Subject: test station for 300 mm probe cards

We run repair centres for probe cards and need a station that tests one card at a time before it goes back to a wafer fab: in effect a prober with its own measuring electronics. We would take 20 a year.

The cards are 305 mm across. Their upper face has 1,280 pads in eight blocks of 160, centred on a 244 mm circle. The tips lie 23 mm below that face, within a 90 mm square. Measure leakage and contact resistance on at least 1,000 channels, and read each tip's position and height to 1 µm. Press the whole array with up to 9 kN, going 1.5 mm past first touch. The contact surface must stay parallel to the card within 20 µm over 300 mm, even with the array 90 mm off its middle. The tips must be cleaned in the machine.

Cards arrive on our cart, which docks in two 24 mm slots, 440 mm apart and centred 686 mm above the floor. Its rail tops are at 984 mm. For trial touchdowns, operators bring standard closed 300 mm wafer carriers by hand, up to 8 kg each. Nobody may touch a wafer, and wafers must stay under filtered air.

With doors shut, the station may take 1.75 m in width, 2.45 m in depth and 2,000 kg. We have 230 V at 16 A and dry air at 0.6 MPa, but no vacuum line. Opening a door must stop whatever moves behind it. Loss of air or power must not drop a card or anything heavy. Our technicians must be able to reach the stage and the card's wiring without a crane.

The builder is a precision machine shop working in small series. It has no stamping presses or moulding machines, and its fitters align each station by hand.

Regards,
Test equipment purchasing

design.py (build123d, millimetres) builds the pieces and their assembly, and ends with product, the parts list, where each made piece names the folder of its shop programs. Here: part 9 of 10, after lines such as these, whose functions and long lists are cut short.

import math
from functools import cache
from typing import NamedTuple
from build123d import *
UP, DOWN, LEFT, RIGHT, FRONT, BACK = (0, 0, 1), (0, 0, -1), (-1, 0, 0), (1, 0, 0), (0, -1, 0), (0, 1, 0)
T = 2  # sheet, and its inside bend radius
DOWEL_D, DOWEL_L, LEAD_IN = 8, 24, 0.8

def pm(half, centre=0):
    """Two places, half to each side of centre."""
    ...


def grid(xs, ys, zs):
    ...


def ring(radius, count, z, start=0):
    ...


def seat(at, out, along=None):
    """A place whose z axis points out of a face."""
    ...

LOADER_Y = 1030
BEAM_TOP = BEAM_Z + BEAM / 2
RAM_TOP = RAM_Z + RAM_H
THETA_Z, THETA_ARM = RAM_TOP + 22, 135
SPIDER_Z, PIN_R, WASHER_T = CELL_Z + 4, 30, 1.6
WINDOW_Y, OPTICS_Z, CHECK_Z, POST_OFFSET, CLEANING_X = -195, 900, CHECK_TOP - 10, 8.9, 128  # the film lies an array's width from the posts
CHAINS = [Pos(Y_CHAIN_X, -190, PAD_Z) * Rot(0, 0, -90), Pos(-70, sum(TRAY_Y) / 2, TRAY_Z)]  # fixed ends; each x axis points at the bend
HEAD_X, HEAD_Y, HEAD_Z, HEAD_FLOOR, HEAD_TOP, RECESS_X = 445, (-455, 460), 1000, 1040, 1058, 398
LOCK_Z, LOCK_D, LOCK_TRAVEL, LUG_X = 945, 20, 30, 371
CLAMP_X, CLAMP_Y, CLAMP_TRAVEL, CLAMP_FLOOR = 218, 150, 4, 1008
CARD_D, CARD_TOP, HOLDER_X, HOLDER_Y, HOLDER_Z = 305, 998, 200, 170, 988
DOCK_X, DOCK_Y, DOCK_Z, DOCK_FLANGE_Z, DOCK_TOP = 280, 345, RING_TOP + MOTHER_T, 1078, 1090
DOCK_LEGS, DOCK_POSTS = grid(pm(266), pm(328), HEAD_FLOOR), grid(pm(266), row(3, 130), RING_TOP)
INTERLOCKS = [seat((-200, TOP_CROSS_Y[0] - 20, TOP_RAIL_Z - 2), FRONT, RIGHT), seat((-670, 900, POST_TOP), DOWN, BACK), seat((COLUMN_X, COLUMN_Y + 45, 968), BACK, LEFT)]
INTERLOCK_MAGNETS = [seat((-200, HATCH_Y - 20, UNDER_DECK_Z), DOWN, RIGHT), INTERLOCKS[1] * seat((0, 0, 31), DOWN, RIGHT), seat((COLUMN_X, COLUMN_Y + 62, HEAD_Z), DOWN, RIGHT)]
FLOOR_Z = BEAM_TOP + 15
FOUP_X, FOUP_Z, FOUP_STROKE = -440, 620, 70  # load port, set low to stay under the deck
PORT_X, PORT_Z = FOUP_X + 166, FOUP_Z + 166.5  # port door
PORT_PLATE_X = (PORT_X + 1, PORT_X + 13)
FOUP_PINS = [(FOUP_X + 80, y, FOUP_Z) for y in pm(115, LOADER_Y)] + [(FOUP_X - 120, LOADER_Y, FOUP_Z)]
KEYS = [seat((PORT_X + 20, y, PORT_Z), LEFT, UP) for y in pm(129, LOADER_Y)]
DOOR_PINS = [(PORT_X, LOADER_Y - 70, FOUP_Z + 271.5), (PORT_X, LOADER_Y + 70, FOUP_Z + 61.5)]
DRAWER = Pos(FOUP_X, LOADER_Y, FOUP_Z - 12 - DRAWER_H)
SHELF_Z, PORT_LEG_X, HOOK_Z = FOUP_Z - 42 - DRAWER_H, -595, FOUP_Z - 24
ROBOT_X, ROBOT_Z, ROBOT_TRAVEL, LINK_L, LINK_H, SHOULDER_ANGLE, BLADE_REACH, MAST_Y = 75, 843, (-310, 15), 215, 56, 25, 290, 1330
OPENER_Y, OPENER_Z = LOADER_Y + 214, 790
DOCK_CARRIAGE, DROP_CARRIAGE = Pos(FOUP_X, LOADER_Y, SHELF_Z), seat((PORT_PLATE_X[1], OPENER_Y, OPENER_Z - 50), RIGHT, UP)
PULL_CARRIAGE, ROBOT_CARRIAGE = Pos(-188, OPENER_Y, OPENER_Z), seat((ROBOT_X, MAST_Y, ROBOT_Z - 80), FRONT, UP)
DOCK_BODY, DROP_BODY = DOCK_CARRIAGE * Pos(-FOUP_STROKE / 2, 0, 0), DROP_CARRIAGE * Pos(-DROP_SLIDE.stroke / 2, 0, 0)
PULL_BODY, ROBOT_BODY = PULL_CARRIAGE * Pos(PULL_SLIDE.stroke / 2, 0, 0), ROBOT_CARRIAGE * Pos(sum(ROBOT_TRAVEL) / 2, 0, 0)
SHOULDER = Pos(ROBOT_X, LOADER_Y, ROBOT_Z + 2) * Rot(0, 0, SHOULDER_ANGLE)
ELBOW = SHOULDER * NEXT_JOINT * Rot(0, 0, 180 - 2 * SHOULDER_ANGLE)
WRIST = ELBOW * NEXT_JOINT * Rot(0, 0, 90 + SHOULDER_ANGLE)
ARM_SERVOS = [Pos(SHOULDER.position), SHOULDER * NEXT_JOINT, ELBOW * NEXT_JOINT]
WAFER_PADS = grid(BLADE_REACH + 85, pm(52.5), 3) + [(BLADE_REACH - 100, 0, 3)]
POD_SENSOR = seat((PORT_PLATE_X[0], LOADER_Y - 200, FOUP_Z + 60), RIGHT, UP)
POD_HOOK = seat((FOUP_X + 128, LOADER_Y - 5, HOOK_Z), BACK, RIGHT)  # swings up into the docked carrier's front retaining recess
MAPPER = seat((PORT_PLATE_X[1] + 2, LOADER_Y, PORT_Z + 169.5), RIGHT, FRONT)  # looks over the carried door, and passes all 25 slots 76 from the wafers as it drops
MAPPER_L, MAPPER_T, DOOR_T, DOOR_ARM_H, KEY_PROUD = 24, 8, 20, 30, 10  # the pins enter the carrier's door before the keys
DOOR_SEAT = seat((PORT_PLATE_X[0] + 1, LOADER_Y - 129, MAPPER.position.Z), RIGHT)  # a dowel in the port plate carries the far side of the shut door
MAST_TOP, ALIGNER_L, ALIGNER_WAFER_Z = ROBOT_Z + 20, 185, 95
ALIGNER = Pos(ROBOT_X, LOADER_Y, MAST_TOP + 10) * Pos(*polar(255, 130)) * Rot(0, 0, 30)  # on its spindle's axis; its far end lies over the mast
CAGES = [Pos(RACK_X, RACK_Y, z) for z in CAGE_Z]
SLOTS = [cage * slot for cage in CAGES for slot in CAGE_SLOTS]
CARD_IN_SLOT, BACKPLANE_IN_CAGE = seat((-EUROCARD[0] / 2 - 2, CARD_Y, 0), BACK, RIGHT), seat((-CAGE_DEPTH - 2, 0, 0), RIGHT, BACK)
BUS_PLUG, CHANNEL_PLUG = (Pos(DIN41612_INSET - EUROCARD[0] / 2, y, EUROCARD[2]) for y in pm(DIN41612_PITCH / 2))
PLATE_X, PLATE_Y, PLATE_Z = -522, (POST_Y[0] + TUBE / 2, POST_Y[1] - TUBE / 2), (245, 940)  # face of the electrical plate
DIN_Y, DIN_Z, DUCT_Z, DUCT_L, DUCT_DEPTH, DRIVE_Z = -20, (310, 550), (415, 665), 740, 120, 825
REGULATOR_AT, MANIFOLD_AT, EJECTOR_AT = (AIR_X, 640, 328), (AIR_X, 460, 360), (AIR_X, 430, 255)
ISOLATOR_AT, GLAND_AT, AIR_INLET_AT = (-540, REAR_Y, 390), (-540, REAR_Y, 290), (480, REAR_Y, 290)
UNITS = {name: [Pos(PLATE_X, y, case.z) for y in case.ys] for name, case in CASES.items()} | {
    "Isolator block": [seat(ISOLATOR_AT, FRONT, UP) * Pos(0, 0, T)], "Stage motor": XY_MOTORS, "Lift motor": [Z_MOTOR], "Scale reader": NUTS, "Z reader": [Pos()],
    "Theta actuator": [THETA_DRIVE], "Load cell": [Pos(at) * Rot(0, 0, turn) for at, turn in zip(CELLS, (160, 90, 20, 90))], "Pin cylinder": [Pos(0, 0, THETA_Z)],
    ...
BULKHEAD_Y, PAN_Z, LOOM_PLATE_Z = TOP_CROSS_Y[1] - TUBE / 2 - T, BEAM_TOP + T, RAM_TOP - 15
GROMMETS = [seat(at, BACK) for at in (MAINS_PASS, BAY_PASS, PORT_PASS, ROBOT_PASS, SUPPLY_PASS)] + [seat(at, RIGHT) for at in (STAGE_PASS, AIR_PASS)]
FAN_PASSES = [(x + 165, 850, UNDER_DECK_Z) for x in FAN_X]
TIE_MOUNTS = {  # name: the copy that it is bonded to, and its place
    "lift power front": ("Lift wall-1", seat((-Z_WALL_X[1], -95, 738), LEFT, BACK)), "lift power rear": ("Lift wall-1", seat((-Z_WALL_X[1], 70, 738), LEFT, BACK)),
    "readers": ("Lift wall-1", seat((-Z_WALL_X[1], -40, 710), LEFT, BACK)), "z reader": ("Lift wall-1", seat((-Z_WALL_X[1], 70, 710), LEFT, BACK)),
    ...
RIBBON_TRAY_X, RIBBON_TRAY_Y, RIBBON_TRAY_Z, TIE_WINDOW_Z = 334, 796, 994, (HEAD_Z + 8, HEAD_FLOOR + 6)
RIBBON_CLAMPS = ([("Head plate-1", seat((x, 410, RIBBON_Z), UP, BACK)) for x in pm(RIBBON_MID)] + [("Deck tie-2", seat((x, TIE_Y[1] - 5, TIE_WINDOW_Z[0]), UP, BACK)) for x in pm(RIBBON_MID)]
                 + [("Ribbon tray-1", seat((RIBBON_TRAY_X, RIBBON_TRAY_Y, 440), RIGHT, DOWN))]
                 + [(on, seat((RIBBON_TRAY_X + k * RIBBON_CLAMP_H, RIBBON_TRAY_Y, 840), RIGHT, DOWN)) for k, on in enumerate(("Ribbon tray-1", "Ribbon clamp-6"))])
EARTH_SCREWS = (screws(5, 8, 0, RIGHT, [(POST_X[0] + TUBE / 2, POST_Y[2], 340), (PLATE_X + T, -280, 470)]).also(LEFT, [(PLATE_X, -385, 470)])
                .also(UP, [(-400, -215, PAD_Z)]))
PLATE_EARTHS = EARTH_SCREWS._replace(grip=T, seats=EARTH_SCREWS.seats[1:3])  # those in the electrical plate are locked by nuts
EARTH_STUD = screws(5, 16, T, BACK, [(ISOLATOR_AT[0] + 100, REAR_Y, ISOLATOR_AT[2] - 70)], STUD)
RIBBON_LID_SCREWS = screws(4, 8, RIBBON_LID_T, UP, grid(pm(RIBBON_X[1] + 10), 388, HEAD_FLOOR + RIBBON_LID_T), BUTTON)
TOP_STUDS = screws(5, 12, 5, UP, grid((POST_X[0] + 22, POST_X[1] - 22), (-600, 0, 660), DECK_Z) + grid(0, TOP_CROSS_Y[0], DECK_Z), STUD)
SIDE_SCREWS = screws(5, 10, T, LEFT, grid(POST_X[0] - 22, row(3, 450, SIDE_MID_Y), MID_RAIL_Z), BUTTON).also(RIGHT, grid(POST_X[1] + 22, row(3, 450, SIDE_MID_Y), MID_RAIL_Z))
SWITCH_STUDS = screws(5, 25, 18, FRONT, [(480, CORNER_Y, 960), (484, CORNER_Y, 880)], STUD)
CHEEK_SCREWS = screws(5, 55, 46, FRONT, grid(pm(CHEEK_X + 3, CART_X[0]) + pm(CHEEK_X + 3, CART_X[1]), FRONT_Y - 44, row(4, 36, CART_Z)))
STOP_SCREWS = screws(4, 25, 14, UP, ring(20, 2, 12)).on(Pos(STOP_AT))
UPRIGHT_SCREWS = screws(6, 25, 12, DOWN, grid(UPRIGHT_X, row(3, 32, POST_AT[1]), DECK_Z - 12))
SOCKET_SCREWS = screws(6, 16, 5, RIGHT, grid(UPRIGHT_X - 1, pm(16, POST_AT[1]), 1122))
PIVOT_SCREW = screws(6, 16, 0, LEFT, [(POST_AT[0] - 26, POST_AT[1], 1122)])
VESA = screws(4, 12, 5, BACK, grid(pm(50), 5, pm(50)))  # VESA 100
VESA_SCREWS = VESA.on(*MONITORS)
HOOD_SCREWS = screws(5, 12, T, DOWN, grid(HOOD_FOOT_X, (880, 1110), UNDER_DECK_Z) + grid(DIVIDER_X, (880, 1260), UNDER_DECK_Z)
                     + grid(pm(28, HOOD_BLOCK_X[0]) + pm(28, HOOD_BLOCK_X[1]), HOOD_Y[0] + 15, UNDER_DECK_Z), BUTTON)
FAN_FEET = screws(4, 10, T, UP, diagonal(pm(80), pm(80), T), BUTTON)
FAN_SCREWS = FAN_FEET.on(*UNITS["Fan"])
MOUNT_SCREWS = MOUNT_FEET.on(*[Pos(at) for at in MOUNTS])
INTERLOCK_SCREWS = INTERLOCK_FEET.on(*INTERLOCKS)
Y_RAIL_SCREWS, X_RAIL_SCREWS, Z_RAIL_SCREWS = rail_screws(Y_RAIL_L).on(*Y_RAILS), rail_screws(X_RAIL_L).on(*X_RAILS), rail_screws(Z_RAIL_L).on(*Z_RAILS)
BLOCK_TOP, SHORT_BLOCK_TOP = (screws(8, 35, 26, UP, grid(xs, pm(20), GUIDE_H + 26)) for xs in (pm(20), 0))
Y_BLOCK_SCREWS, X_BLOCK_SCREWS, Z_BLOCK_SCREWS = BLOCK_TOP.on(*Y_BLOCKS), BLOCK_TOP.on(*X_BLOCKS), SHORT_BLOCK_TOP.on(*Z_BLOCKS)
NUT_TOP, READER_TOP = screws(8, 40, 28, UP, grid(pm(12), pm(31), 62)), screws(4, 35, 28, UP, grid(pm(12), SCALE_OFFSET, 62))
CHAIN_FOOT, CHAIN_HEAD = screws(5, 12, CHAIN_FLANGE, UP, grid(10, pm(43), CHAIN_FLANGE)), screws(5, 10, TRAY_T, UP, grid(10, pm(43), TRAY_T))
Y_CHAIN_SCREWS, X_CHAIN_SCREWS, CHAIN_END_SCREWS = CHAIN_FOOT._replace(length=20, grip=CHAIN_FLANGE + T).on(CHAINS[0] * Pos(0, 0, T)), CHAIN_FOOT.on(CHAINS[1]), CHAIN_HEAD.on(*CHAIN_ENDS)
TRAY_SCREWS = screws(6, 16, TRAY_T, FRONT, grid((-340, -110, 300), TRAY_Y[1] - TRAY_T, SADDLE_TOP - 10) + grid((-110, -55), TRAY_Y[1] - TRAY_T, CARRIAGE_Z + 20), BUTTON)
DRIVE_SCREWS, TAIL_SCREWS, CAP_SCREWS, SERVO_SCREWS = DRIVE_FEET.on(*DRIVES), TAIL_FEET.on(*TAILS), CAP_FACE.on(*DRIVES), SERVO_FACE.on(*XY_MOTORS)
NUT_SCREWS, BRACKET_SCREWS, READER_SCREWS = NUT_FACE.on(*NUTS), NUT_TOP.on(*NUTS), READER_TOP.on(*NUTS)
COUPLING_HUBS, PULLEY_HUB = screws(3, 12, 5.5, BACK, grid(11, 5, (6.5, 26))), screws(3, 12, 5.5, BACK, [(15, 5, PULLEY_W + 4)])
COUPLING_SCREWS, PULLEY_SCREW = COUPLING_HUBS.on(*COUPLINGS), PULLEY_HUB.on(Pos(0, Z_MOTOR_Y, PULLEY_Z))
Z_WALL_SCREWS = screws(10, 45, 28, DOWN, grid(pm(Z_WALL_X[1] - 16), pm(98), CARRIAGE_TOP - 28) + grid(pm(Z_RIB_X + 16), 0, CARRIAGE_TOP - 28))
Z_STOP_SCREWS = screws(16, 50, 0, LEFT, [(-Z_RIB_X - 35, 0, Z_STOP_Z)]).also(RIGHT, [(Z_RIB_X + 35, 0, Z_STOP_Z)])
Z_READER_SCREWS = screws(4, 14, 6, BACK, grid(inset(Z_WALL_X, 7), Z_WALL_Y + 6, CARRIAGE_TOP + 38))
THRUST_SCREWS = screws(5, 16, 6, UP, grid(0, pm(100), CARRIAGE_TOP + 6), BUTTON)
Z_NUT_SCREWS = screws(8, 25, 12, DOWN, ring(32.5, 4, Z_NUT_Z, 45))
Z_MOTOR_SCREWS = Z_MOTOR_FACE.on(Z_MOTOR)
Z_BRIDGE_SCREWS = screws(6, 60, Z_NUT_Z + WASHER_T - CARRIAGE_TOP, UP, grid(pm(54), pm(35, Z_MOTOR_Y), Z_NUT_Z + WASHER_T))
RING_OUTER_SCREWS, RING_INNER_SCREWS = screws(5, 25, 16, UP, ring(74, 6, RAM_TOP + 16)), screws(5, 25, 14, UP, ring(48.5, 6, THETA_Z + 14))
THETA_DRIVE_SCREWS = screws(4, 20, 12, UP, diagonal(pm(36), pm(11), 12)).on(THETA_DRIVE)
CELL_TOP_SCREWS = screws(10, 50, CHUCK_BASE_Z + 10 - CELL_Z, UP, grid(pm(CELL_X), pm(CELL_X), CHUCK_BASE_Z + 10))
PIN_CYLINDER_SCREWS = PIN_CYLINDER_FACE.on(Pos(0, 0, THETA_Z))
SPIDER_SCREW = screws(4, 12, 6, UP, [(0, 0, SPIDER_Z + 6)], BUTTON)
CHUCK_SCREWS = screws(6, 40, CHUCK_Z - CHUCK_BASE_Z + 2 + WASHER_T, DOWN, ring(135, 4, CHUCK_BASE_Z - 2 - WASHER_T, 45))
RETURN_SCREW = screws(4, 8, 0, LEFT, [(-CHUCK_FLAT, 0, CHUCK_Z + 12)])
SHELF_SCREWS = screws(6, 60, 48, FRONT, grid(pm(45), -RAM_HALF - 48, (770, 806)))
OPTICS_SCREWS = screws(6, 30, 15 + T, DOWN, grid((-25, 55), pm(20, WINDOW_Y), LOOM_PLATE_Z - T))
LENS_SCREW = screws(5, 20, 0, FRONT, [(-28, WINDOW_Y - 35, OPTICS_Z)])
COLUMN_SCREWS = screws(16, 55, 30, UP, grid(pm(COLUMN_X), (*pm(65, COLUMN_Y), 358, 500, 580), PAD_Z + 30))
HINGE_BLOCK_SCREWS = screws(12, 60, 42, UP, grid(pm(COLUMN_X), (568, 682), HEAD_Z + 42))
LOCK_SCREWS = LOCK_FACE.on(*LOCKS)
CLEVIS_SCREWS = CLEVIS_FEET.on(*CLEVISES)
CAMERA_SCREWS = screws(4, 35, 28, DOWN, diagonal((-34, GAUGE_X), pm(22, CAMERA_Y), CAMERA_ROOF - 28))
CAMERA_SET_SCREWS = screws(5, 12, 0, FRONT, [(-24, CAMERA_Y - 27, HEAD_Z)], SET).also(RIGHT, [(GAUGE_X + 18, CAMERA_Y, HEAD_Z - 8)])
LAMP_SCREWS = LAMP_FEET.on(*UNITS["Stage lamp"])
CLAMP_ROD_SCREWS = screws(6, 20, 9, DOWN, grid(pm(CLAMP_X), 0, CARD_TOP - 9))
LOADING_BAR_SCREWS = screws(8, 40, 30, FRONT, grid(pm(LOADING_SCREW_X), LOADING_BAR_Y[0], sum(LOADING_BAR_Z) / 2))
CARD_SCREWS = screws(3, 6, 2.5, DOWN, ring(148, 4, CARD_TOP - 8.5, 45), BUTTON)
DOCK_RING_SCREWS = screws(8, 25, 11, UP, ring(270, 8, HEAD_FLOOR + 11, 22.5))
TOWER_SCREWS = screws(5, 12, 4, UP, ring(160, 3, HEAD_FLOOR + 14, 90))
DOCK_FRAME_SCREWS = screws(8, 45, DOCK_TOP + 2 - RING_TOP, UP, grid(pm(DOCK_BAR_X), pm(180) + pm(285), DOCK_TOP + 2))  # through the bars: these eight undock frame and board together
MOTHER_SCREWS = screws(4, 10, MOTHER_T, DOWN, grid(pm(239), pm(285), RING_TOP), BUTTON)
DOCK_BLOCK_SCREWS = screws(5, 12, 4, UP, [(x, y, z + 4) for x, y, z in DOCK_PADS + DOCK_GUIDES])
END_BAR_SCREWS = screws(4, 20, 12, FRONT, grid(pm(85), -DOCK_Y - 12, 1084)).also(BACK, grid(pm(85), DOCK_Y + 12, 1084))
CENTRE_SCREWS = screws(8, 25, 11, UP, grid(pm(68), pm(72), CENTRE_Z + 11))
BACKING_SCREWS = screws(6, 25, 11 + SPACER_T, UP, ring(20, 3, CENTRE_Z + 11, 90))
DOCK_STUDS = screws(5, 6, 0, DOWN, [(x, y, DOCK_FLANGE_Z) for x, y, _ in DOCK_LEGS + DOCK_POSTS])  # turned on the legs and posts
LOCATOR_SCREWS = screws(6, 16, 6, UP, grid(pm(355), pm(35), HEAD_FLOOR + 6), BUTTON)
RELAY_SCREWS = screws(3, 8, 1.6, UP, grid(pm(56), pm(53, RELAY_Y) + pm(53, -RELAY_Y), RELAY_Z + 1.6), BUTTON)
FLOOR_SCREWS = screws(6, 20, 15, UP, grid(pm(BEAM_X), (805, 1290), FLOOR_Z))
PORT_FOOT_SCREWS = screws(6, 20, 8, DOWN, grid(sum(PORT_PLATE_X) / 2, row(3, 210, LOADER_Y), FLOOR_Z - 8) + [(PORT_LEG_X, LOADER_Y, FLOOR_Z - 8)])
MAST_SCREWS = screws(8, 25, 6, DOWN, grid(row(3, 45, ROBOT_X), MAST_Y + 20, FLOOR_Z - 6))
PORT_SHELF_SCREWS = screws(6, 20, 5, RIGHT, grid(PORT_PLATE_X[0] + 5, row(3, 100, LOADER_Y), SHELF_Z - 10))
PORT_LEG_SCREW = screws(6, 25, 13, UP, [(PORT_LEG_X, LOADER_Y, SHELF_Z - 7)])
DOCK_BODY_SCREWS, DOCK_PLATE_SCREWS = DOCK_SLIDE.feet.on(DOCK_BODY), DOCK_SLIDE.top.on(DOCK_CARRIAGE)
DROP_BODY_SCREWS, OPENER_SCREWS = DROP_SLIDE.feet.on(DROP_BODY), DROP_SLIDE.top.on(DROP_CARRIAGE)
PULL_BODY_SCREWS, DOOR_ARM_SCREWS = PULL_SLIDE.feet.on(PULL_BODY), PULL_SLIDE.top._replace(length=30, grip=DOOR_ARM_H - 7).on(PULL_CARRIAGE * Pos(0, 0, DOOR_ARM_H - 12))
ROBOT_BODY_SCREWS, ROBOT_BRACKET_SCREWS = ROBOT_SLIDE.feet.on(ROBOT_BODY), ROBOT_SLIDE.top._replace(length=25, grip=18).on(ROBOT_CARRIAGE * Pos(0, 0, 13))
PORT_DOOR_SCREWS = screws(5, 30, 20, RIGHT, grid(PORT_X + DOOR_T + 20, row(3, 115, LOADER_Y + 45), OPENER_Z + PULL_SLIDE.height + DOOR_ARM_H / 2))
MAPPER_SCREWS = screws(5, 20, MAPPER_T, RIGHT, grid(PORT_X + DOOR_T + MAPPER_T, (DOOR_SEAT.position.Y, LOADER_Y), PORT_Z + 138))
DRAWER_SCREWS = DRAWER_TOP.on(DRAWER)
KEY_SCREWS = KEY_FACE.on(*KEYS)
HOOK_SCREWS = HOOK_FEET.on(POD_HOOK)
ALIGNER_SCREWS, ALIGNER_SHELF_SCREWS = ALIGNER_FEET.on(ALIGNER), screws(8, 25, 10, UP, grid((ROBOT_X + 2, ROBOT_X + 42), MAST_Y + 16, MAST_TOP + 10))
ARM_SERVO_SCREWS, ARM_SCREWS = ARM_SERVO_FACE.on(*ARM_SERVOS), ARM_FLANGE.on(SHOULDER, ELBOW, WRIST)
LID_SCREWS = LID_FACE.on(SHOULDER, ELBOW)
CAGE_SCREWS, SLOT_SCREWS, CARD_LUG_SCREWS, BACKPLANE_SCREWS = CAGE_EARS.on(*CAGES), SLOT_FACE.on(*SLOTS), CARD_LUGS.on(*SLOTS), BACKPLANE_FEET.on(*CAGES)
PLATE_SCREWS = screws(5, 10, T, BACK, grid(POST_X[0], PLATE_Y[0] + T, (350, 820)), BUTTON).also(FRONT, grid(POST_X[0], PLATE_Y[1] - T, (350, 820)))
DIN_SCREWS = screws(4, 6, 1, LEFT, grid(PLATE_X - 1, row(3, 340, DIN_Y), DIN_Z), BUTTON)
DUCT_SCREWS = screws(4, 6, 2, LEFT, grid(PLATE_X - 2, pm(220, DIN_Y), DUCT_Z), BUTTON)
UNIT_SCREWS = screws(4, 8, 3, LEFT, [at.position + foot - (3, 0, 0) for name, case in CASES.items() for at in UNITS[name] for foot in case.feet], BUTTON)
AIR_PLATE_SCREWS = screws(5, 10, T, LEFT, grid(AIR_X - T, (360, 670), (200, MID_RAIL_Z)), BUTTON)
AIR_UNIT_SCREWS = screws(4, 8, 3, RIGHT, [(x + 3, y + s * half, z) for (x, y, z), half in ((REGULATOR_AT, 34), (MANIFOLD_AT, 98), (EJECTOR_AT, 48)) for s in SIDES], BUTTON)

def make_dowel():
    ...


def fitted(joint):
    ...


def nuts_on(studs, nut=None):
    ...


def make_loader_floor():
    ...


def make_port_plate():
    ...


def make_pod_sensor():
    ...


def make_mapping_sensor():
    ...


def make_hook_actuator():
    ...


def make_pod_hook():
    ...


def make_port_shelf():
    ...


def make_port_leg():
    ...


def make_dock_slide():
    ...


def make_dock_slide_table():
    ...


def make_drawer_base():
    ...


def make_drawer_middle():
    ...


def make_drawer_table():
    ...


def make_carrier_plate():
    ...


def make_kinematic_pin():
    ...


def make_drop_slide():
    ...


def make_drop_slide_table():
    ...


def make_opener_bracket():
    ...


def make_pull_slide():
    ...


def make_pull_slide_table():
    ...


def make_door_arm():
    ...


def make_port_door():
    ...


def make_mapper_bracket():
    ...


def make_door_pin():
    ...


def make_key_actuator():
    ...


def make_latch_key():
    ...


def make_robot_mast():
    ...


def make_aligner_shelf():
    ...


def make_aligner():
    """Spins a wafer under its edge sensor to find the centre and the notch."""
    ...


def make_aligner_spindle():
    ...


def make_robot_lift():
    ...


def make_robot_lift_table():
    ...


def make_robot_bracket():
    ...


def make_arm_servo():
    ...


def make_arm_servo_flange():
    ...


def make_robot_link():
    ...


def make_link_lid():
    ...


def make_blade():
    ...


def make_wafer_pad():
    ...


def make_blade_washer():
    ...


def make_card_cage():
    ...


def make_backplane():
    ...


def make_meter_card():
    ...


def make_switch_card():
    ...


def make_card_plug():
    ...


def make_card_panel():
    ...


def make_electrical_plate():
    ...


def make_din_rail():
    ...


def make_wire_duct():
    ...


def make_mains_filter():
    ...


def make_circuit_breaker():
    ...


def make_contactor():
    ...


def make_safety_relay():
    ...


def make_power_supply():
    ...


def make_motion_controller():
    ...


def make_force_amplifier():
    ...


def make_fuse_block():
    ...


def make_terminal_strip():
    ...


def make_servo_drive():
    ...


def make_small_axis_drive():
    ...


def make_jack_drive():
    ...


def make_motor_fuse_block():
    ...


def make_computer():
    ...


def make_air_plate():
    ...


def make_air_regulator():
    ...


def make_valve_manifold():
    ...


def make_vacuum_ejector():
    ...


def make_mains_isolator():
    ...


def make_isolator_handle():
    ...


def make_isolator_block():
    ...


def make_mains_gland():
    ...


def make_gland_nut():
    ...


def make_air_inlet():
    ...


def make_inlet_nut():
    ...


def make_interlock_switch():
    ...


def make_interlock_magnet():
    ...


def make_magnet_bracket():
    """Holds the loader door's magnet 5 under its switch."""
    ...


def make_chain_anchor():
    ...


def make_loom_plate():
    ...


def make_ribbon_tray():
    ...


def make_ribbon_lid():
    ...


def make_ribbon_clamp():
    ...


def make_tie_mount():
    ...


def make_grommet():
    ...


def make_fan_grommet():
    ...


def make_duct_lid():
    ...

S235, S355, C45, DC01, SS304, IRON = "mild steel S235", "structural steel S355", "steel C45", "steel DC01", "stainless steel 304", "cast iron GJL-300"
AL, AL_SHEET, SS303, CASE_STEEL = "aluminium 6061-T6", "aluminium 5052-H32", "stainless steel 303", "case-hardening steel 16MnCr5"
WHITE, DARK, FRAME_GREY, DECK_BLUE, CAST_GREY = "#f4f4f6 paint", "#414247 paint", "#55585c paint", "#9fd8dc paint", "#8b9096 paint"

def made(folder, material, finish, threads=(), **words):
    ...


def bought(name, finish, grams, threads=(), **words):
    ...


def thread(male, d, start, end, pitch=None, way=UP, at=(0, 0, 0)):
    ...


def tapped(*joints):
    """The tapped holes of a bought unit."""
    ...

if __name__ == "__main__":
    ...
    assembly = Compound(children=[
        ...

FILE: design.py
        *fitted(LOCK_SCREWS),  # Lock screw
        *fitted(CLEVIS_SCREWS),  # Screw M8x25
        *fitted(CAMERA_SCREWS),  # Camera block screw
        *fitted(CAMERA_SET_SCREWS),  # Camera set screw
        *fitted(LAMP_SCREWS),  # Screw M4x12
        *fitted(CLAMP_ROD_SCREWS),  # Screw M6x20
        *fitted(CARD_SCREWS),  # Card screw
        *fitted(DOCK_RING_SCREWS),  # Screw M8x25
        *fitted(TOWER_SCREWS),  # Tower screw
        *fitted(DOCK_FRAME_SCREWS),  # Dock frame screw
        *fitted(MOTHER_SCREWS),  # Button screw M4x10
        *fitted(DOCK_BLOCK_SCREWS),  # Dock pad screw
        *fitted(END_BAR_SCREWS),  # End bar screw
        *fitted(CENTRE_SCREWS),  # Screw M8x25
        *fitted(BACKING_SCREWS),  # Backing screw
        *fitted(LOCATOR_SCREWS),  # Locator screw
        *fitted(RELAY_SCREWS),  # Relay board screw
        Pos(0, LOADER_Y, BEAM_TOP) * make_loader_floor(),  # Loader floor-1
        Pos(PORT_PLATE_X[0], LOADER_Y, FLOOR_Z) * make_port_plate(),  # Port plate-1
        POD_SENSOR * make_pod_sensor(),  # Pod sensor-1
        MAPPER * make_mapping_sensor(),  # Mapping sensor-1
        Pos(PORT_X + DOOR_T, LOADER_Y, MAPPER.position.Z) * make_mapper_bracket(),  # Mapper bracket-1
        *fitted(MAPPER_SCREWS),  # Screw M5x20
        DOOR_SEAT * make_dowel(),  # Dowel-21
        DRAWER * make_drawer_base(),  # Drawer base-1
        DRAWER * make_drawer_middle(),  # Drawer middle-1
        DRAWER * make_drawer_table(),  # Drawer table-1
        POD_HOOK * make_hook_actuator(),  # Hook actuator-1
        POD_HOOK * make_pod_hook(),  # Pod hook-1
        *fitted(HOOK_SCREWS),  # Hook screw
        Pos(FOUP_X, LOADER_Y, SHELF_Z) * make_port_shelf(),  # Port shelf-1
        Pos(PORT_LEG_X, LOADER_Y, FLOOR_Z) * make_port_leg(),  # Port leg-1
        DOCK_BODY * make_dock_slide(),  # Dock slide-1
        DOCK_CARRIAGE * make_dock_slide_table(),  # Dock slide table-1
        Pos(FOUP_X, LOADER_Y, FOUP_Z) * make_carrier_plate(),  # Carrier plate-1
        *[Pos(at) * make_kinematic_pin() for at in FOUP_PINS],  # Kinematic pin
        DROP_BODY * make_drop_slide(),  # Drop slide-1
        DROP_CARRIAGE * make_drop_slide_table(),  # Drop slide table-1
        Pos(PORT_PLATE_X[1], OPENER_Y, OPENER_Z) * make_opener_bracket(),  # Opener bracket-1
        PULL_BODY * make_pull_slide(),  # Pull slide-1
        PULL_CARRIAGE * make_pull_slide_table(),  # Pull slide table-1
        Pos(PORT_X, OPENER_Y, OPENER_Z) * make_door_arm(),  # Door arm-1
        Pos(PORT_X, LOADER_Y, PORT_Z) * make_port_door(),  # Port door-1
        *[seat(at, LEFT) * make_door_pin() for at in DOOR_PINS],  # Door pin
        *[at * make_key_actuator() for at in KEYS],  # Key actuator
        *[at * make_latch_key() for at in KEYS],  # Latch key
        Pos(ROBOT_X, MAST_Y, FLOOR_Z) * make_robot_mast(),  # Robot mast-1
        Pos(ROBOT_X, MAST_Y, MAST_TOP) * make_aligner_shelf(),  # Aligner shelf-1
        ALIGNER * make_aligner(),  # Aligner-1
        ALIGNER * make_aligner_spindle(),  # Aligner spindle-1
        *fitted(ALIGNER_SCREWS),  # Screw M5x20
        *fitted(ALIGNER_SHELF_SCREWS),  # Screw M8x25
        ROBOT_BODY * make_robot_lift(),  # Robot lift-1
        ROBOT_CARRIAGE * make_robot_lift_table(),  # Robot lift table-1
        Pos(ROBOT_X, LOADER_Y, ROBOT_Z) * make_robot_bracket(),  # Robot bracket-1
        *[at * make_arm_servo() for at in ARM_SERVOS],  # Arm servo
        *[at * make_arm_servo_flange() for at in (SHOULDER, ELBOW, WRIST)],  # Arm servo flange
        *[at * make_robot_link() for at in (SHOULDER, ELBOW)],  # Robot link
        *[at * make_link_lid() for at in (SHOULDER, ELBOW)],  # Link lid
        WRIST * make_blade(),  # Blade-1
        *[WRIST * Pos(at) * make_wafer_pad() for at in WAFER_PADS],  # Wafer pad
        WRIST * make_blade_washer(),  # Blade washer-1
        *[at * make_card_cage() for at in CAGES],  # Card cage
        *[at * BACKPLANE_IN_CAGE * make_backplane() for at in CAGES],  # Backplane
        SLOTS[0] * CARD_IN_SLOT * make_meter_card(),  # Meter card-1
        *[at * CARD_IN_SLOT * make_switch_card() for at in SLOTS[1:]],  # Switch card

        *[at * CARD_IN_SLOT * plug * make_card_plug() for plug, slots in ((BUS_PLUG, SLOTS), (CHANNEL_PLUG, SLOTS[1:])) for at in slots],  # Card plug
        *[at * make_card_panel() for at in SLOTS],  # Card panel
        Pos(PLATE_X, PLATE_Y[0], PLATE_Z[0]) * make_electrical_plate(),  # Electrical plate-1
        *[Pos(PLATE_X, DIN_Y, z) * make_din_rail() for z in DIN_Z],  # DIN rail
        *[Pos(PLATE_X, DIN_Y, z) * make_wire_duct() for z in DUCT_Z],  # Wire duct
        UNITS["Mains filter"][0] * make_mains_filter(),  # Mains filter-1
        *[at * make_circuit_breaker() for at in UNITS["Circuit breaker"]],  # Circuit breaker
        *[at * make_contactor() for at in UNITS["Contactor"]],  # Contactor
        UNITS["Safety relay"][0] * make_safety_relay(),  # Safety relay-1
        *[at * make_power_supply() for at in UNITS["Power supply"]],  # Power supply
        UNITS["Motion controller"][0] * make_motion_controller(),  # Motion controller-1
        UNITS["Force amplifier"][0] * make_force_amplifier(),  # Force amplifier-1
        UNITS["Terminal strip"][0] * make_terminal_strip(),  # Terminal strip-1
        *[at * make_servo_drive() for at in UNITS["Servo drive"]],  # Servo drive
        UNITS["Small axis drive"][0] * make_small_axis_drive(),  # Small axis drive-1
        UNITS["Jack drive"][0] * make_jack_drive(),  # Jack drive-1
        UNITS["Motor fuse block"][0] * make_motor_fuse_block(),  # Motor fuse block-1
        UNITS["Computer"][0] * make_computer(),  # Computer-1
        Pos(MANIFOLD_AT) * make_air_plate(),  # Air plate-1
        Pos(REGULATOR_AT) * make_air_regulator(),  # Air regulator-1
        Pos(MANIFOLD_AT) * make_valve_manifold(),  # Valve manifold-1
        Pos(EJECTOR_AT) * make_vacuum_ejector(),  # Vacuum ejector-1
        seat(ISOLATOR_AT, BACK, UP) * make_mains_isolator(),  # Mains isolator-1
        seat(ISOLATOR_AT, BACK, UP) * make_isolator_handle(),  # Isolator handle-1
        UNITS["Fuse block"][0] * make_fuse_block(),  # Fuse block-1
        *[Pos(PLATE_X, DIN_Y, z) * make_duct_lid() for z in DUCT_Z],  # Duct lid
        CHAINS[0] * make_chain_anchor(),  # Chain anchor-1
        Pos(0, WINDOW_Y, LOOM_PLATE_Z) * make_loom_plate(),  # Loom plate-1
        Pos(RIBBON_TRAY_X, RIBBON_TRAY_Y, RIBBON_TRAY_Z) * make_ribbon_tray(),  # Ribbon tray-1
        Pos(0, DOCK_Y, HEAD_FLOOR) * make_ribbon_lid(),  # Ribbon lid-1
        *fitted(RIBBON_LID_SCREWS),  # Button screw M4x8
        *[at * make_ribbon_clamp() for _, at in RIBBON_CLAMPS],  # Ribbon clamp
        *[at * make_tie_mount() for _, at in TIE_MOUNTS.values()],  # Tie mount
        *[at * make_grommet() for at in GROMMETS],  # Grommet
        *[Pos(at) * make_fan_grommet() for at in FAN_PASSES],  # Fan grommet
        *fitted(EARTH_SCREWS),  # Earth screw
        *nuts_on(PLATE_EARTHS),  # Earth nut
        UNITS["Isolator block"][0] * make_isolator_block(),  # Isolator block-1
        seat(GLAND_AT, BACK) * make_mains_gland(),  # Mains gland-1
        seat(GLAND_AT, FRONT) * Pos(0, 0, T) * make_gland_nut(),  # Gland nut-1
        seat(AIR_INLET_AT, BACK) * make_air_inlet(),  # Air inlet-1
        seat(AIR_INLET_AT, FRONT) * Pos(0, 0, T) * make_inlet_nut(),  # Inlet nut-1
        *[at * make_interlock_switch() for at in INTERLOCKS],  # Interlock switch
        *[at * make_interlock_magnet() for at in INTERLOCK_MAGNETS],  # Interlock magnet
        Pos(INTERLOCK_MAGNETS[1].position) * make_magnet_bracket(),  # Magnet bracket-1
        *fitted(FLOOR_SCREWS),  # Screw M6x20
        *fitted(PORT_FOOT_SCREWS),  # Screw M6x20
        *fitted(MAST_SCREWS),  # Screw M8x25
        *fitted(PORT_SHELF_SCREWS),  # Screw M6x20
        *fitted(PORT_LEG_SCREW),  # Port leg screw
        *fitted(DOCK_BODY_SCREWS),  # Slide screw
        *fitted(DOCK_PLATE_SCREWS),  # Slide table screw
        *fitted(DROP_BODY_SCREWS),  # Slide screw
        *fitted(OPENER_SCREWS),  # Slide table screw
        *fitted(PULL_BODY_SCREWS),  # Slide screw
        *fitted(DRAWER_SCREWS),  # Slide table screw
        *fitted(DOOR_ARM_SCREWS),  # Screw M5x30
        *fitted(PORT_DOOR_SCREWS),  # Screw M5x30
        *fitted(KEY_SCREWS),  # Key actuator screw
        *fitted(ROBOT_BODY_SCREWS),  # Slide screw
        *fitted(ROBOT_BRACKET_SCREWS),  # Slide screw
        *fitted(ARM_SERVO_SCREWS),  # Screw M4x12
        *fitted(ARM_SCREWS),  # Arm screw
        *fitted(LID_SCREWS),  # Lid screw
        *fitted(CAGE_SCREWS),  # Cage screw
        *fitted(SLOT_SCREWS),  # Card panel screw
        *fitted(CARD_LUG_SCREWS),  # Card lug screw
        *fitted(BACKPLANE_SCREWS),  # Backplane screw
        *fitted(PLATE_SCREWS),  # Cover screw
        *fitted(DIN_SCREWS),  # DIN rail screw
        *fitted(DUCT_SCREWS),  # Duct screw
        *fitted(UNIT_SCREWS),  # Button screw M4x8
        *fitted(AIR_PLATE_SCREWS),  # Cover screw
        *fitted(AIR_UNIT_SCREWS),  # Button screw M4x8
        *fitted(INTERLOCK_SCREWS),  # Interlock screw
    ])

    product = {
        "name": "Probe card test station",
        "yearly": 20,
        "pieces": {
            "Cross beam": made("cross_beam", S235, FRAME_GREY),
            "Stage beam": made("stage_beam", S235, FRAME_GREY),
            "Bay beam": made("bay_beam", S235, FRAME_GREY),
            "Foot beam": made("foot_beam", S235, FRAME_GREY),
            "Side sill": made("side_sill", S235, FRAME_GREY),
            "Sill tie": made("sill_tie", S235, FRAME_GREY),
            "Front sill": made("front_sill", S235, FRAME_GREY),
            "Front post": made("front_post", S235, FRAME_GREY),
            "Side post": made("side_post", S235, FRAME_GREY),
            "Rear post": made("rear_post", S235, FRAME_GREY),
            "Left top rail": made("left_top_rail", S235, FRAME_GREY),
            "Right top rail": made("right_top_rail", S235, FRAME_GREY),
            "Front cross rail": made("front_cross_rail", S235, FRAME_GREY),
            "Bay cross rail": made("bay_cross_rail", S235, FRAME_GREY),
            "Hatch tie": made("hatch_tie", S235, FRAME_GREY),
            "Mid rail": made("mid_rail", S235, FRAME_GREY),
            "Cart rail": made("cart_rail", S235, FRAME_GREY),
            "Cart pad": made("cart_pad", S235, FRAME_GREY),
            "Rack bar": made("rack_bar", S235, FRAME_GREY),
            "Monitor pad": made("monitor_pad", S235, FRAME_GREY),
            "Mount pad": made("mount_pad", S235, FRAME_GREY),
            "Floor pan": made("floor_pan", DC01, FRAME_GREY),
            "Foot block": made("foot_block", S235, FRAME_GREY, [thread(False, 30, 0, -50)]),
            "Foot plate": made("foot_plate", SS304, "polished stainless steel"),
            "Foot stud": made("foot_stud", SS304, "polished stainless steel", [thread(True, 30, 55, 117)]),
            "Foot nut": {"bought": "ISO4035 M30"},
            "Cleat": made("cleat", DC01, WHITE),
            "Front panel": made("front_panel", DC01, WHITE),
            "Front rim": made("front_rim", DC01, WHITE),
            "Corner cover": made("corner_cover", DC01, DARK),
            "Switch pocket": made("switch_pocket", AL, DARK),
            "Start button": bought("lit push button 22 mm, 24 V, 1 NO", "#2a2690 plastic", 30, [thread(True, 22, 0, -14, 1)]),
            "Start button nut": bought("panel nut M22 x 1", "black plastic", 3, [thread(False, 22, 0, 5, 1)]),
            "Head button": bought("hold-to-run push button 16 mm, two contacts, 24 V", "white plastic", 12, [thread(True, 16, 0, -12, 1)]),
            "Head button nut": bought("panel nut M16 x 1", "black plastic", 2, [thread(False, 16, 0, 4, 1)]),
            "Wing panel": made("wing_panel", DC01, WHITE),
            "Wing rim": made("wing_rim", DC01, WHITE),
            "Left corner": made("left_corner", DC01, WHITE),
            "Side panel": made("side_panel", DC01, WHITE),
            "Vent panel": made("vent_panel", DC01, WHITE),
            "Rack panel": made("rack_panel", DC01, WHITE),
            "Loader panel": made("loader_panel", DC01, WHITE),
            "Loader door": made("loader_door", DC01, WHITE),
            "Hatch": made("hatch", AL_SHEET, WHITE),  # 2.4 N m when open, which its two torque hinges hold
            "Hatch seal": made("hatch_seal", "foam", "black rubber"),
            "Hinge base": bought("torque hinge 3 N m with 90 degree stop", "stainless steel", 35),
            "Hinge leaf": bought("torque hinge 3 N m with 90 degree stop", "stainless steel", 33),
            "Door hinge base": bought("torque hinge 3 N m with 180 degree stop", "stainless steel", 35),
            "Door hinge leaf": bought("torque hinge 3 N m with 180 degree stop", "stainless steel", 33),
            "Latch case": bought("snap-in flush slide latch 28 x 28", "#77787c plastic", 10),
            "Latch bolt": bought("snap-in flush slide latch 28 x 28", "stainless steel", 15),
            "Rear panel": made("rear_panel", DC01, DARK),
            "Service panel": made("service_panel", DC01, DARK),
            "Bulkhead": made("bulkhead", DC01, WHITE),
            "Top cover": made("top_cover", DC01, WHITE),
            "Bay top cover": made("bay_top_cover", DC01, WHITE),
            "Hood": made("hood", DC01, WHITE),
            "Hood foot": made("hood_foot", S235, WHITE),
            "Hood block": made("hood_block", AL, "#66686c paint"),
            "Divider": made("divider", AL, WHITE),
            "Left fan box": made("left_fan_box", DC01, WHITE),
            "Right fan box": made("right_fan_box", DC01, WHITE),
            "Left prefilter": made("left_prefilter", "foam", "#9c9c9f plastic"),
            "Right prefilter": made("right_prefilter", "foam", "#9c9c9f plastic"),
            "Fan": bought("flat radial fan 180 x 180 x 28, 24 V 30 W", "black plastic", 520, tapped(FAN_FEET)),
            "HEPA filter": bought("HEPA H14 mini-pleat panel 360 x 360 x 44 with gasket", "white plastic", 1300),
            "Filter clamp": made("filter_clamp", DC01, WHITE),
            "Cart base": made("cart_base", AL, DARK),
            "Cart cheek": made("cart_cheek", AL, "#e3dcae paint"),
            "Cart plunger": bought("spring ball plunger M10 with knob", "white plastic", 35, [thread(True, 10, 0, -22)]),
            "Stop flange": made("stop_flange", SS304, "polished stainless steel"),
            "Stop base": bought("round surface box 64 for a stop button", "black plastic", 60, [thread(False, 56, 32, 40, 2)]),
            "Stop switch": bought("emergency stop switch, 2 NC, 24 V, latching", "#e2c31c plastic", 90, [thread(True, 56, 32, 40, 2)]),
            "Stop head": bought("emergency stop switch, 2 NC, 24 V, latching", "#d23a34 plastic", 25),
            "Monitor upright": made("monitor_upright", AL, WHITE),
            "Monitor socket": made("monitor_socket", AL, WHITE),
            "Monitor pivot": made("monitor_pivot", S235, WHITE),
            "Monitor post": made("monitor_post", S235, DARK),
            "Monitor arm": made("monitor_arm", S235, DARK),
            "Monitor": bought("15.6 inch monitor, USB-C, 20 V 15 W, VESA 100", "#3b3d42 plastic", 1600, tapped(VESA)),
            "Cover stud": {"bought": TOP_STUDS.size, "finish": WHITE},
            "Cover nut": {"bought": "ISO4032 M5"},
            "Washer nut": bought("hexagon nut M5 with captive washer 18", "zinc steel", 3, [thread(False, 5, 0, 5.9)]),
            "Pocket stud": {"bought": SWITCH_STUDS.size, "finish": DARK},
            "Service stud": {"bought": EARTH_STUD.size, "finish": DARK},
            "Cover screw": {"bought": SIDE_SCREWS.size},
            "Cheek screw": {"bought": CHEEK_SCREWS.size},
            "Stop base screw": {"bought": STOP_SCREWS.size},
            "Upright screw": {"bought": UPRIGHT_SCREWS.size},
            "Socket screw": {"bought": SOCKET_SCREWS.size},
            "Pivot screw": {"bought": PIVOT_SCREW.size},
            "Screw M4x12": {"bought": VESA_SCREWS.size},
            "Hood screw": {"bought": HOOD_SCREWS.size},
            "Button screw M4x10": {"bought": FAN_SCREWS.size},
            "Air mount": bought("self-levelling air spring mount 500 kg, 0.5 MPa", "black paint", 4200),
            "Base casting": made("base_casting", IRON, CAST_GREY),
            "Y rail": bought("profile rail size 30 x 960, precision grade", "steel", 4280),
            "X rail": bought("profile rail size 30 x 680, precision grade", "steel", 3040),
            "Z rail": bought("profile rail for roller blocks, size 30 x 155, precision grade", "steel", 690),
            "Guide block": bought("linear guide block size 30, preloaded, with wipers and grease nipple", "steel", 880, tapped(BLOCK_TOP)),
            "Lift block": bought("short linear roller guide block size 30, preloaded, self-lubricating, 40 kN static", "steel", 520, tapped(SHORT_BLOCK_TOP)),
            "Drive housing": made("drive_housing", AL, "black anodised aluminium"),
            "Bearing cap": made("bearing_cap", C45, "blackened steel"),
            "Tail housing": made("tail_housing", AL, "black anodised aluminium"),
            "Fixed bearing outer": bought("paired angular contact ball bearing 7002 DB, 15 x 32 x 18", "steel", 45),
            "Fixed bearing inner": bought("paired angular contact ball bearing 7002 DB, 15 x 32 x 18", "steel", 20),
            "Tail bearing outer": {"bought": "BEARING 6002"},
            "Tail bearing inner": {"bought": "BEARING 6002"},
            "Y ball screw": bought("ground ball screw 20 x 10, 690 long", "steel", 1750, [thread(True, 15, 18, 30, 1)]),
            "Y ball nut": bought("ground ball screw 20 x 10, 690 long", "steel", 330),
            "X ball screw": bought("ground ball screw 20 x 10, 430 long", "steel", 1100, [thread(True, 15, 18, 30, 1)]),
            "X ball nut": bought("ground ball screw 20 x 10, 430 long", "steel", 330),
            "Lock nut": bought("precision lock nut M15 x 1", "blackened steel", 20, [thread(False, 15, 0, 8, 1)]),
            "Coupling": bought("clamping disc coupling 32 x 34, bores 12 and 14", "aluminium", 65, tapped(COUPLING_HUBS)),
            "Stage motor": bought("AC servo motor 60 flange, 230 V 400 W, 1.27 N m, absolute encoder", "black paint", 1290),
            "Stage motor shaft": bought("AC servo motor 60 flange, 230 V 400 W, 1.27 N m, absolute encoder", "steel", 60),
            "Nut bracket": made("nut_bracket", C45, "blackened steel"),
            "Buffer": bought("polyurethane stop ring for a 20 mm ball screw, 38 x 24", "#c9822b rubber", 22),
            "Y scale": bought("self-adhesive glass scale 630, 0.1 micron", "gold", 170),
            "X scale": bought("self-adhesive glass scale 370, 0.1 micron", "gold", 100),
            "Scale reader": bought("linear encoder read head with limit sensors and stand-off, 5 V 1 W", "black anodised aluminium", 90, tapped(READER_TOP)),
            "Saddle": made("saddle", IRON, CAST_GREY),
            "Carriage": made("carriage", IRON, CAST_GREY),
            "Dowel": {"bought": f"ISO2338 {DOWEL_D}x{DOWEL_L}"},
            "Y chain": bought("cleanroom energy chain 64 x 27 inside, R 75, 565 long", "#e8e8e4 plastic", 380, material="TPE"),
            "X chain": bought("cleanroom energy chain 64 x 27 inside, R 75, 440 long", "#e8e8e4 plastic", 300, material="TPE"),
            "Chain end": bought("moving end bracket for energy chain 64 x 27", "#e8e8e4 plastic", 30, tapped(CHAIN_HEAD)),
            "Cable tray": made("cable_tray", SS304, "stainless steel"),
            "Y chain arm": made("y_chain_arm", SS304, "stainless steel"),
            "X chain arm": made("x_chain_arm", SS304, "stainless steel"),
            "Lift wall": made("lift_wall", IRON, CAST_GREY),
            "Lift spacer": made("lift_spacer", C45, "steel"),
            "Ram": made("ram", IRON, CAST_GREY),
            "Lift nipple": bought("grease nipple DIN 71412 A on an M8 extension, 84 long", "zinc steel", 60, [thread(True, 8, 0, -7)]),
            "Z ball screw": bought("ground ball screw 32 x 5, preloaded, keyed journal", "steel", 850, [thread(True, 25, -28, -39, 1.5)]),
            "Z ball nut": bought("ground ball screw 32 x 5, preloaded, keyed journal", "steel", 750),
            "Pulley key": bought("parallel key DIN 6885 A 8 x 7 x 25", "steel", 10),
            "Lift pulley": bought("steel timing pulley HTD 5M, 80 teeth, 25 wide, one flange, bore 25 with keyway", "blackened steel", 2400),
            "Motor pulley": bought("clamping timing pulley HTD 5M, 20 teeth, 25 wide, bore 19", "steel", 110, tapped(PULLEY_HUB)),
            "Lift belt": bought("timing belt HTD 600-5M-25", "black rubber", 55),
            "Thrust bearing outer": bought("double axial angular contact ball bearing 25 x 57 x 28", "steel", 230),
            "Thrust bearing inner": bought("double axial angular contact ball bearing 25 x 57 x 28", "steel", 110),
            "Thrust lock nut": bought("precision lock nut M25 x 1.5", "blackened steel", 50, [thread(False, 25, 0, -10, 1.5)]),
            "Thrust cap": made("thrust_cap", S355, "blackened steel"),
            "Motor bridge": made("motor_bridge", AL, "black anodised aluminium"),
            "Bridge washer": {"bought": "ISO7089 M6"},
            "Lift motor": bought("AC servo motor 80 flange, 230 V 750 W, 2.39 N m, 24 V brake", "black paint", 3030),
            "Lift motor shaft": bought("AC servo motor 80 flange, 230 V 750 W, 2.39 N m, 24 V brake", "steel", 120),
            "Z scale": bought("self-adhesive glass scale 60, 0.1 micron", "gold", 8),
            "Z reader": bought("linear encoder read head with limit sensors and side arm, 5 V 1 W", "black anodised aluminium", 80),
            "Theta ring outer": bought("crossed roller bearing 80 x 165 x 22", "steel", 1550),
            "Theta ring inner": bought("crossed roller bearing 80 x 165 x 22", "steel", 1060, tapped(RING_INNER_SCREWS.on(Pos(0, 0, -RAM_TOP)))),
            "Theta plate": made("theta_plate", C45, "nickel"),
            "Theta plunger": bought("spring plunger M8 x 22 with pin and thread lock, 45 N at half of its 3 mm stroke", "stainless steel", 6, [thread(True, 8, 1.5, 23.5)]),
            "Theta actuator": bought("ball screw slide actuator, stepper motor 24 V 15 W, 150 N, absolute 0.1 micron scale on its slider", "black anodised aluminium", 480),
            "Theta slider": bought("ball screw slide actuator, stepper motor 24 V 15 W, 150 N, absolute 0.1 micron scale on its slider", "steel", 90),
            "Load cell": bought("ring load cell 50 kN, 44 x 10.5 x 22, 2 kN a micrometre, 10 V", "stainless steel", 210),
            "Chuck base": made("chuck_base", C45, "nickel"),
            "Chuck insulator": made("chuck_insulator", "ceramic Al2O3", "#efe9da plastic"),
            "Chuck": made("chuck", AL, "gold"),
            "Vacuum fitting": bought("push-in fitting M5 for 4 mm hose", "nickel", 4, [thread(True, 5, 0, -4)]),
            "Insulating bush": made("insulating_bush", "PEEK", "#c9b99a plastic"),
            "Chuck washer": {"bought": "ISO7089 M6"},
            "Pin cylinder": bought("compact air cylinder bore 16, stroke 12, reed switches", "aluminium", 55),
            "Pin cylinder rod": bought("compact air cylinder bore 16, stroke 12, reed switches", "steel", 20, [thread(False, 4, SPIDER_Z - THETA_Z, SPIDER_Z - THETA_Z - 9)]),
            "Pin spider": made("pin_spider", AL, "aluminium", [thread(False, 3, 6, 0, at=at) for at in ring(PIN_R, 3, 0, 90)]),
            "Lift pin": made("lift_pin", "PEEK", "#c9b99a plastic", [thread(True, 3, -1.5, -5.5)]),
            "Optics shelf": made("optics_shelf", AL, "black anodised aluminium"),
            "Optics housing": made("optics_housing", AL, "black anodised aluminium"),
            "Prism": bought("right-angle prism in a 20 mm cube mount", "clear", 20),
            "Microscope lens": bought("telecentric lens 4x, working distance 65, C mount, with coaxial LED light 24 V 3 W", "black anodised aluminium", 140, [thread(True, 25.4, 80, 84, 0.794)]),
            "Wafer lens": bought("telecentric lens 4x, working distance 40, C mount, with coaxial LED light 24 V 3 W", "black anodised aluminium", 140, [thread(True, 25.4, 80, 84, 0.794)]),
            "Tip camera": bought("machine vision camera 29 mm cube, C mount, power over Ethernet, 48 V 3 W", "#2b4a8a paint", 70, [thread(False, 25.4, 0, 6, 0.794)]),
            "Check plate": made("check_plate", SS304, "stainless steel"),
            "Window": bought("sapphire window 3.56 x 2, bevelled", "clear", 0.08),
            "Post collar": bought("ground zirconia ferrule 3 x 1 x 10", "white plastic", 0.4),
            "Contact post": bought("ground steel pin 1 x 14, gold plated", "gold", 0.1),
            "Cleaning block": made("cleaning_block", SS304, "stainless steel"),
            "Cleaning film": bought("self-adhesive lapping film 36 x 36, 1 micron", "#d9a0b4 plastic", 1),
            "Mount screw": {"bought": MOUNT_SCREWS.size},
            "Rail screw": {"bought": Y_RAIL_SCREWS.size},
            "Block screw": {"bought": Y_BLOCK_SCREWS.size},
            "Housing screw": {"bought": DRIVE_SCREWS.size},
            "Tail screw": {"bought": TAIL_SCREWS.size},
            "Cap screw": {"bought": CAP_SCREWS.size},
            "Stage motor screw": {"bought": SERVO_SCREWS.size},
            "Coupling screw": {"bought": COUPLING_SCREWS.size},
            "Pulley screw": {"bought": PULLEY_SCREW.size},
            "Screw M5x20": {"bought": NUT_SCREWS.size},
            "Bracket screw": {"bought": BRACKET_SCREWS.size},
            "Reader screw": {"bought": READER_SCREWS.size},
            "X chain screw": {"bought": X_CHAIN_SCREWS.size},
            "Chain end screw": {"bought": CHAIN_END_SCREWS.size},
            "Tray screw": {"bought": TRAY_SCREWS.size},
            "Wall screw": {"bought": Z_WALL_SCREWS.size},
            "Lift stop screw": bought("socket head screw M10 x 90, threaded to the head", "blackened steel", 55, [thread(True, Z_STOP_SCREWS.m, 0, -Z_STOP_SCREWS.length)]),
            "Z reader screw": {"bought": Z_READER_SCREWS.size},
            "Thrust cap screw": {"bought": THRUST_SCREWS.size},
            "Screw M8x25": {"bought": Z_NUT_SCREWS.size},
            "Lift motor screw": {"bought": Z_MOTOR_SCREWS.size},
            "Bridge screw": {"bought": Z_BRIDGE_SCREWS.size},
            "Outer ring screw": {"bought": RING_OUTER_SCREWS.size},
            "Inner ring screw": {"bought": RING_INNER_SCREWS.size},
            "Theta actuator screw": {"bought": THETA_DRIVE_SCREWS.size},
            "Cell shim": made("cell_shim", C45, "steel"),
            "Cell top screw": {"bought": CELL_TOP_SCREWS.size},
            "Pin cylinder screw": {"bought": PIN_CYLINDER_SCREWS.size},
            "Spider screw": {"bought": SPIDER_SCREW.size},
            "Chuck screw": {"bought": CHUCK_SCREWS.size},
            "Return screw": {"bought": RETURN_SCREW.size},
            "Shelf screw": {"bought": SHELF_SCREWS.size},
            "Optics screw": {"bought": OPTICS_SCREWS.size},
            "Lens screw": {"bought": LENS_SCREW.size},
            "Front column": made("front_column", S355, "nickel"),
            "Rear pillar": made("rear_pillar", S355, "nickel"),
            "Column shim": made("column_shim", C45, "steel"),
            "Pillar shim": made("pillar_shim", C45, "steel"),
            "Loading bar": made("loading_bar", AL, "aluminium"),
            "Loading rail": made("loading_rail", SS304, "stainless steel"),
            "Loading screw": {"bought": LOADING_BAR_SCREWS.size},
            "Hinge block": made("hinge_block", S355, "#a9a7ab paint"),
            "Hinge bush": made("hinge_bush", "bronze CuSn12", "bronze"),
            "Hinge pin": made("hinge_pin", CASE_STEEL, "steel"),
            "Grease nipple": bought("grease nipple DIN 71412 A M6", "zinc steel", 3, [thread(True, 6, 0, -5.5)]),
            "Hinge ear": made("hinge_ear", S355, WHITE),
            "Deck tie": made("deck_tie", AL, "#39465f paint"),
            "Deck cover": made("deck_cover", DC01, DECK_BLUE),
            "Hinge guard": made("hinge_guard", DC01, DECK_BLUE),
            "Left deck trim": made("left_deck_trim", DC01, WHITE),
            "Right deck trim": made("right_deck_trim", DC01, WHITE),
            "Side edge": bought("pressure-sensitive safety edge 22 x 10, ISO 13856-2, four-wire, self-adhesive", "#f4f4f6 plastic", 220),
            "Front edge": bought("pressure-sensitive safety edge 16 x 4, ISO 13856-2, four-wire, self-adhesive", "#f4f4f6 plastic", 70),
            "Head plate": made("head_plate", S355, DECK_BLUE),
            "Camera block": made("camera_block", AL, "black anodised aluminium"),
            "Wafer camera": bought("colour camera 29 mm cube, C mount, power over Ethernet, 48 V 3 W", "#2b4a8a paint", 70, [thread(False, 25.4, 0, 6, 0.794)]),
            "Height gauge": bought("optical height sensor 12 x 32, range 8 to 14 mm, 24 V 1 W", "stainless steel", 25),
            "Stage lamp": bought("LED bar lamp 300 long, 24 V 5 W", "white plastic", 110),
            "Rim pad": made("rim_pad", SS304, "#b5dfe2 paint"),
            "Front bar": made("front_bar", AL, "#bba8e6 paint"),
            "Rear bar": made("rear_bar", AL, "#ddd5f3 paint"),
            "Lug cap": made("lug_cap", S355, WHITE),
            "Lock lug": made("lock_lug", C45, "blackened steel"),
            "Lock bush": made("lock_bush", "bearing steel 100Cr6", "steel"),
            "Lock bolt": made("lock_bolt", "alloy steel 42CrMo4", "steel"),
            "Lock cylinder": bought("double-acting compact air cylinder bore 50, stroke 35, reed switches", "aluminium", 480),
            "Lock rod": bought("double-acting compact air cylinder bore 50, stroke 35, reed switches", "steel", 140, [thread(True, 8, LOCK_TRAVEL + 3, LOCK_TRAVEL + 15)]),
            "Clevis": made("clevis", S355, "blackened steel"),
            "Clevis pin": made("clevis_pin", "alloy steel 42CrMo4", "blackened steel"),
            "Clevis clip": {"bought": "DIN6799 9"},
            "Head actuator": bought("electric linear actuator 6 kN, stroke 261, 24 V 120 W, self-locking, Hall encoder, end switches, slotted eye", "aluminium", 3900),
            "Head actuator rod": bought("electric linear actuator 6 kN, stroke 261, 24 V 120 W, self-locking, Hall encoder, end switches, slotted eye", "stainless steel", 900),
            "Card carrier": made("card_carrier", SS304, "stainless steel", [thread(False, 8, 0, -16, at=at) for at in grid(pm(CLAMP_X), pm(CLAMP_Y), 0)]),
            "Clamp post": made("clamp_post", SS303, "stainless steel", [thread(True, 8, -2.5, -14)]),
            "Clamp spring": made("clamp_spring", "spring steel", "steel"),
            "Clamp cylinder": bought("cartridge air cylinder bore 63, stroke 5, piston sensors", "aluminium", 240),
            "Clamp rod": bought("cartridge air cylinder bore 63, stroke 5, piston sensors", "steel", 130, [thread(False, 6, CARD_TOP - CLAMP_FLOOR, 4)]),
            "Card holder": made("card_holder", AL, "aluminium"),
            "Probe card": bought("12 inch vertical probe card under test", "#1f6b3c plastic", 2400, tapped(CARD_SCREWS.on(Pos(0, 0, -CARD_TOP)))),
            "Pin tower": made("pin_tower", AL, "black anodised aluminium"),
            "Guide pin": made("guide_pin", SS303, "stainless steel"),
            "Spring pin block": bought("double-ended spring pin block, 160 pins of 1.1 N at most, 62 high", "#c9b99a plastic", 130),
            "Dock ring": made("dock_ring", S355, "#c9cdd0 paint"),
            "Dock locator": made("dock_locator", S235, WHITE),
            "Motherboard": made("motherboard", "FR4", "#1f5a45 plastic"),
            "Channel connector": bought("zero insertion force connector, 32 contacts, 96 x 26", "#23352d plastic", 35),
            "Dock frame": made("dock_frame", AL, WHITE, [thread(False, DOCK_STUDS.m, DOCK_FLANGE_Z - DOCK_Z, DOCK_FLANGE_Z - DOCK_Z + 7.5, at=(x, y, 0)) for x, y, _ in DOCK_LEGS + DOCK_POSTS]),
            "Dock leg": made("dock_leg", SS303, "stainless steel", [thread(True, DOCK_STUDS.m, 1.5, DOCK_STUDS.length)]),
            "Dock post": made("dock_post", C45, "blackened steel", [thread(True, DOCK_STUDS.m, 1.5, DOCK_STUDS.length)]),
            "Dock bar": made("dock_bar", AL, WHITE),
            "Dock end bar": made("dock_end_bar", AL, "#c4c4c8 paint"),
            "Dock pad": made("dock_pad", SS304, "#e4e4e6 paint"),
            "Dock guide": made("dock_guide", SS304, "#e4e4e6 paint"),
            "Centre block": made("centre_block", S355, "#5a2db0 paint"),
            "Backing post": made("backing_post", C45, "nickel"),
            "Backing shim": made("backing_shim", C45, "steel"),
            "Relay board": made("relay_board", "FR4", "#27d62b plastic"),

            "Column screw": {"bought": COLUMN_SCREWS.size},
            "Hinge block screw": {"bought": HINGE_BLOCK_SCREWS.size},
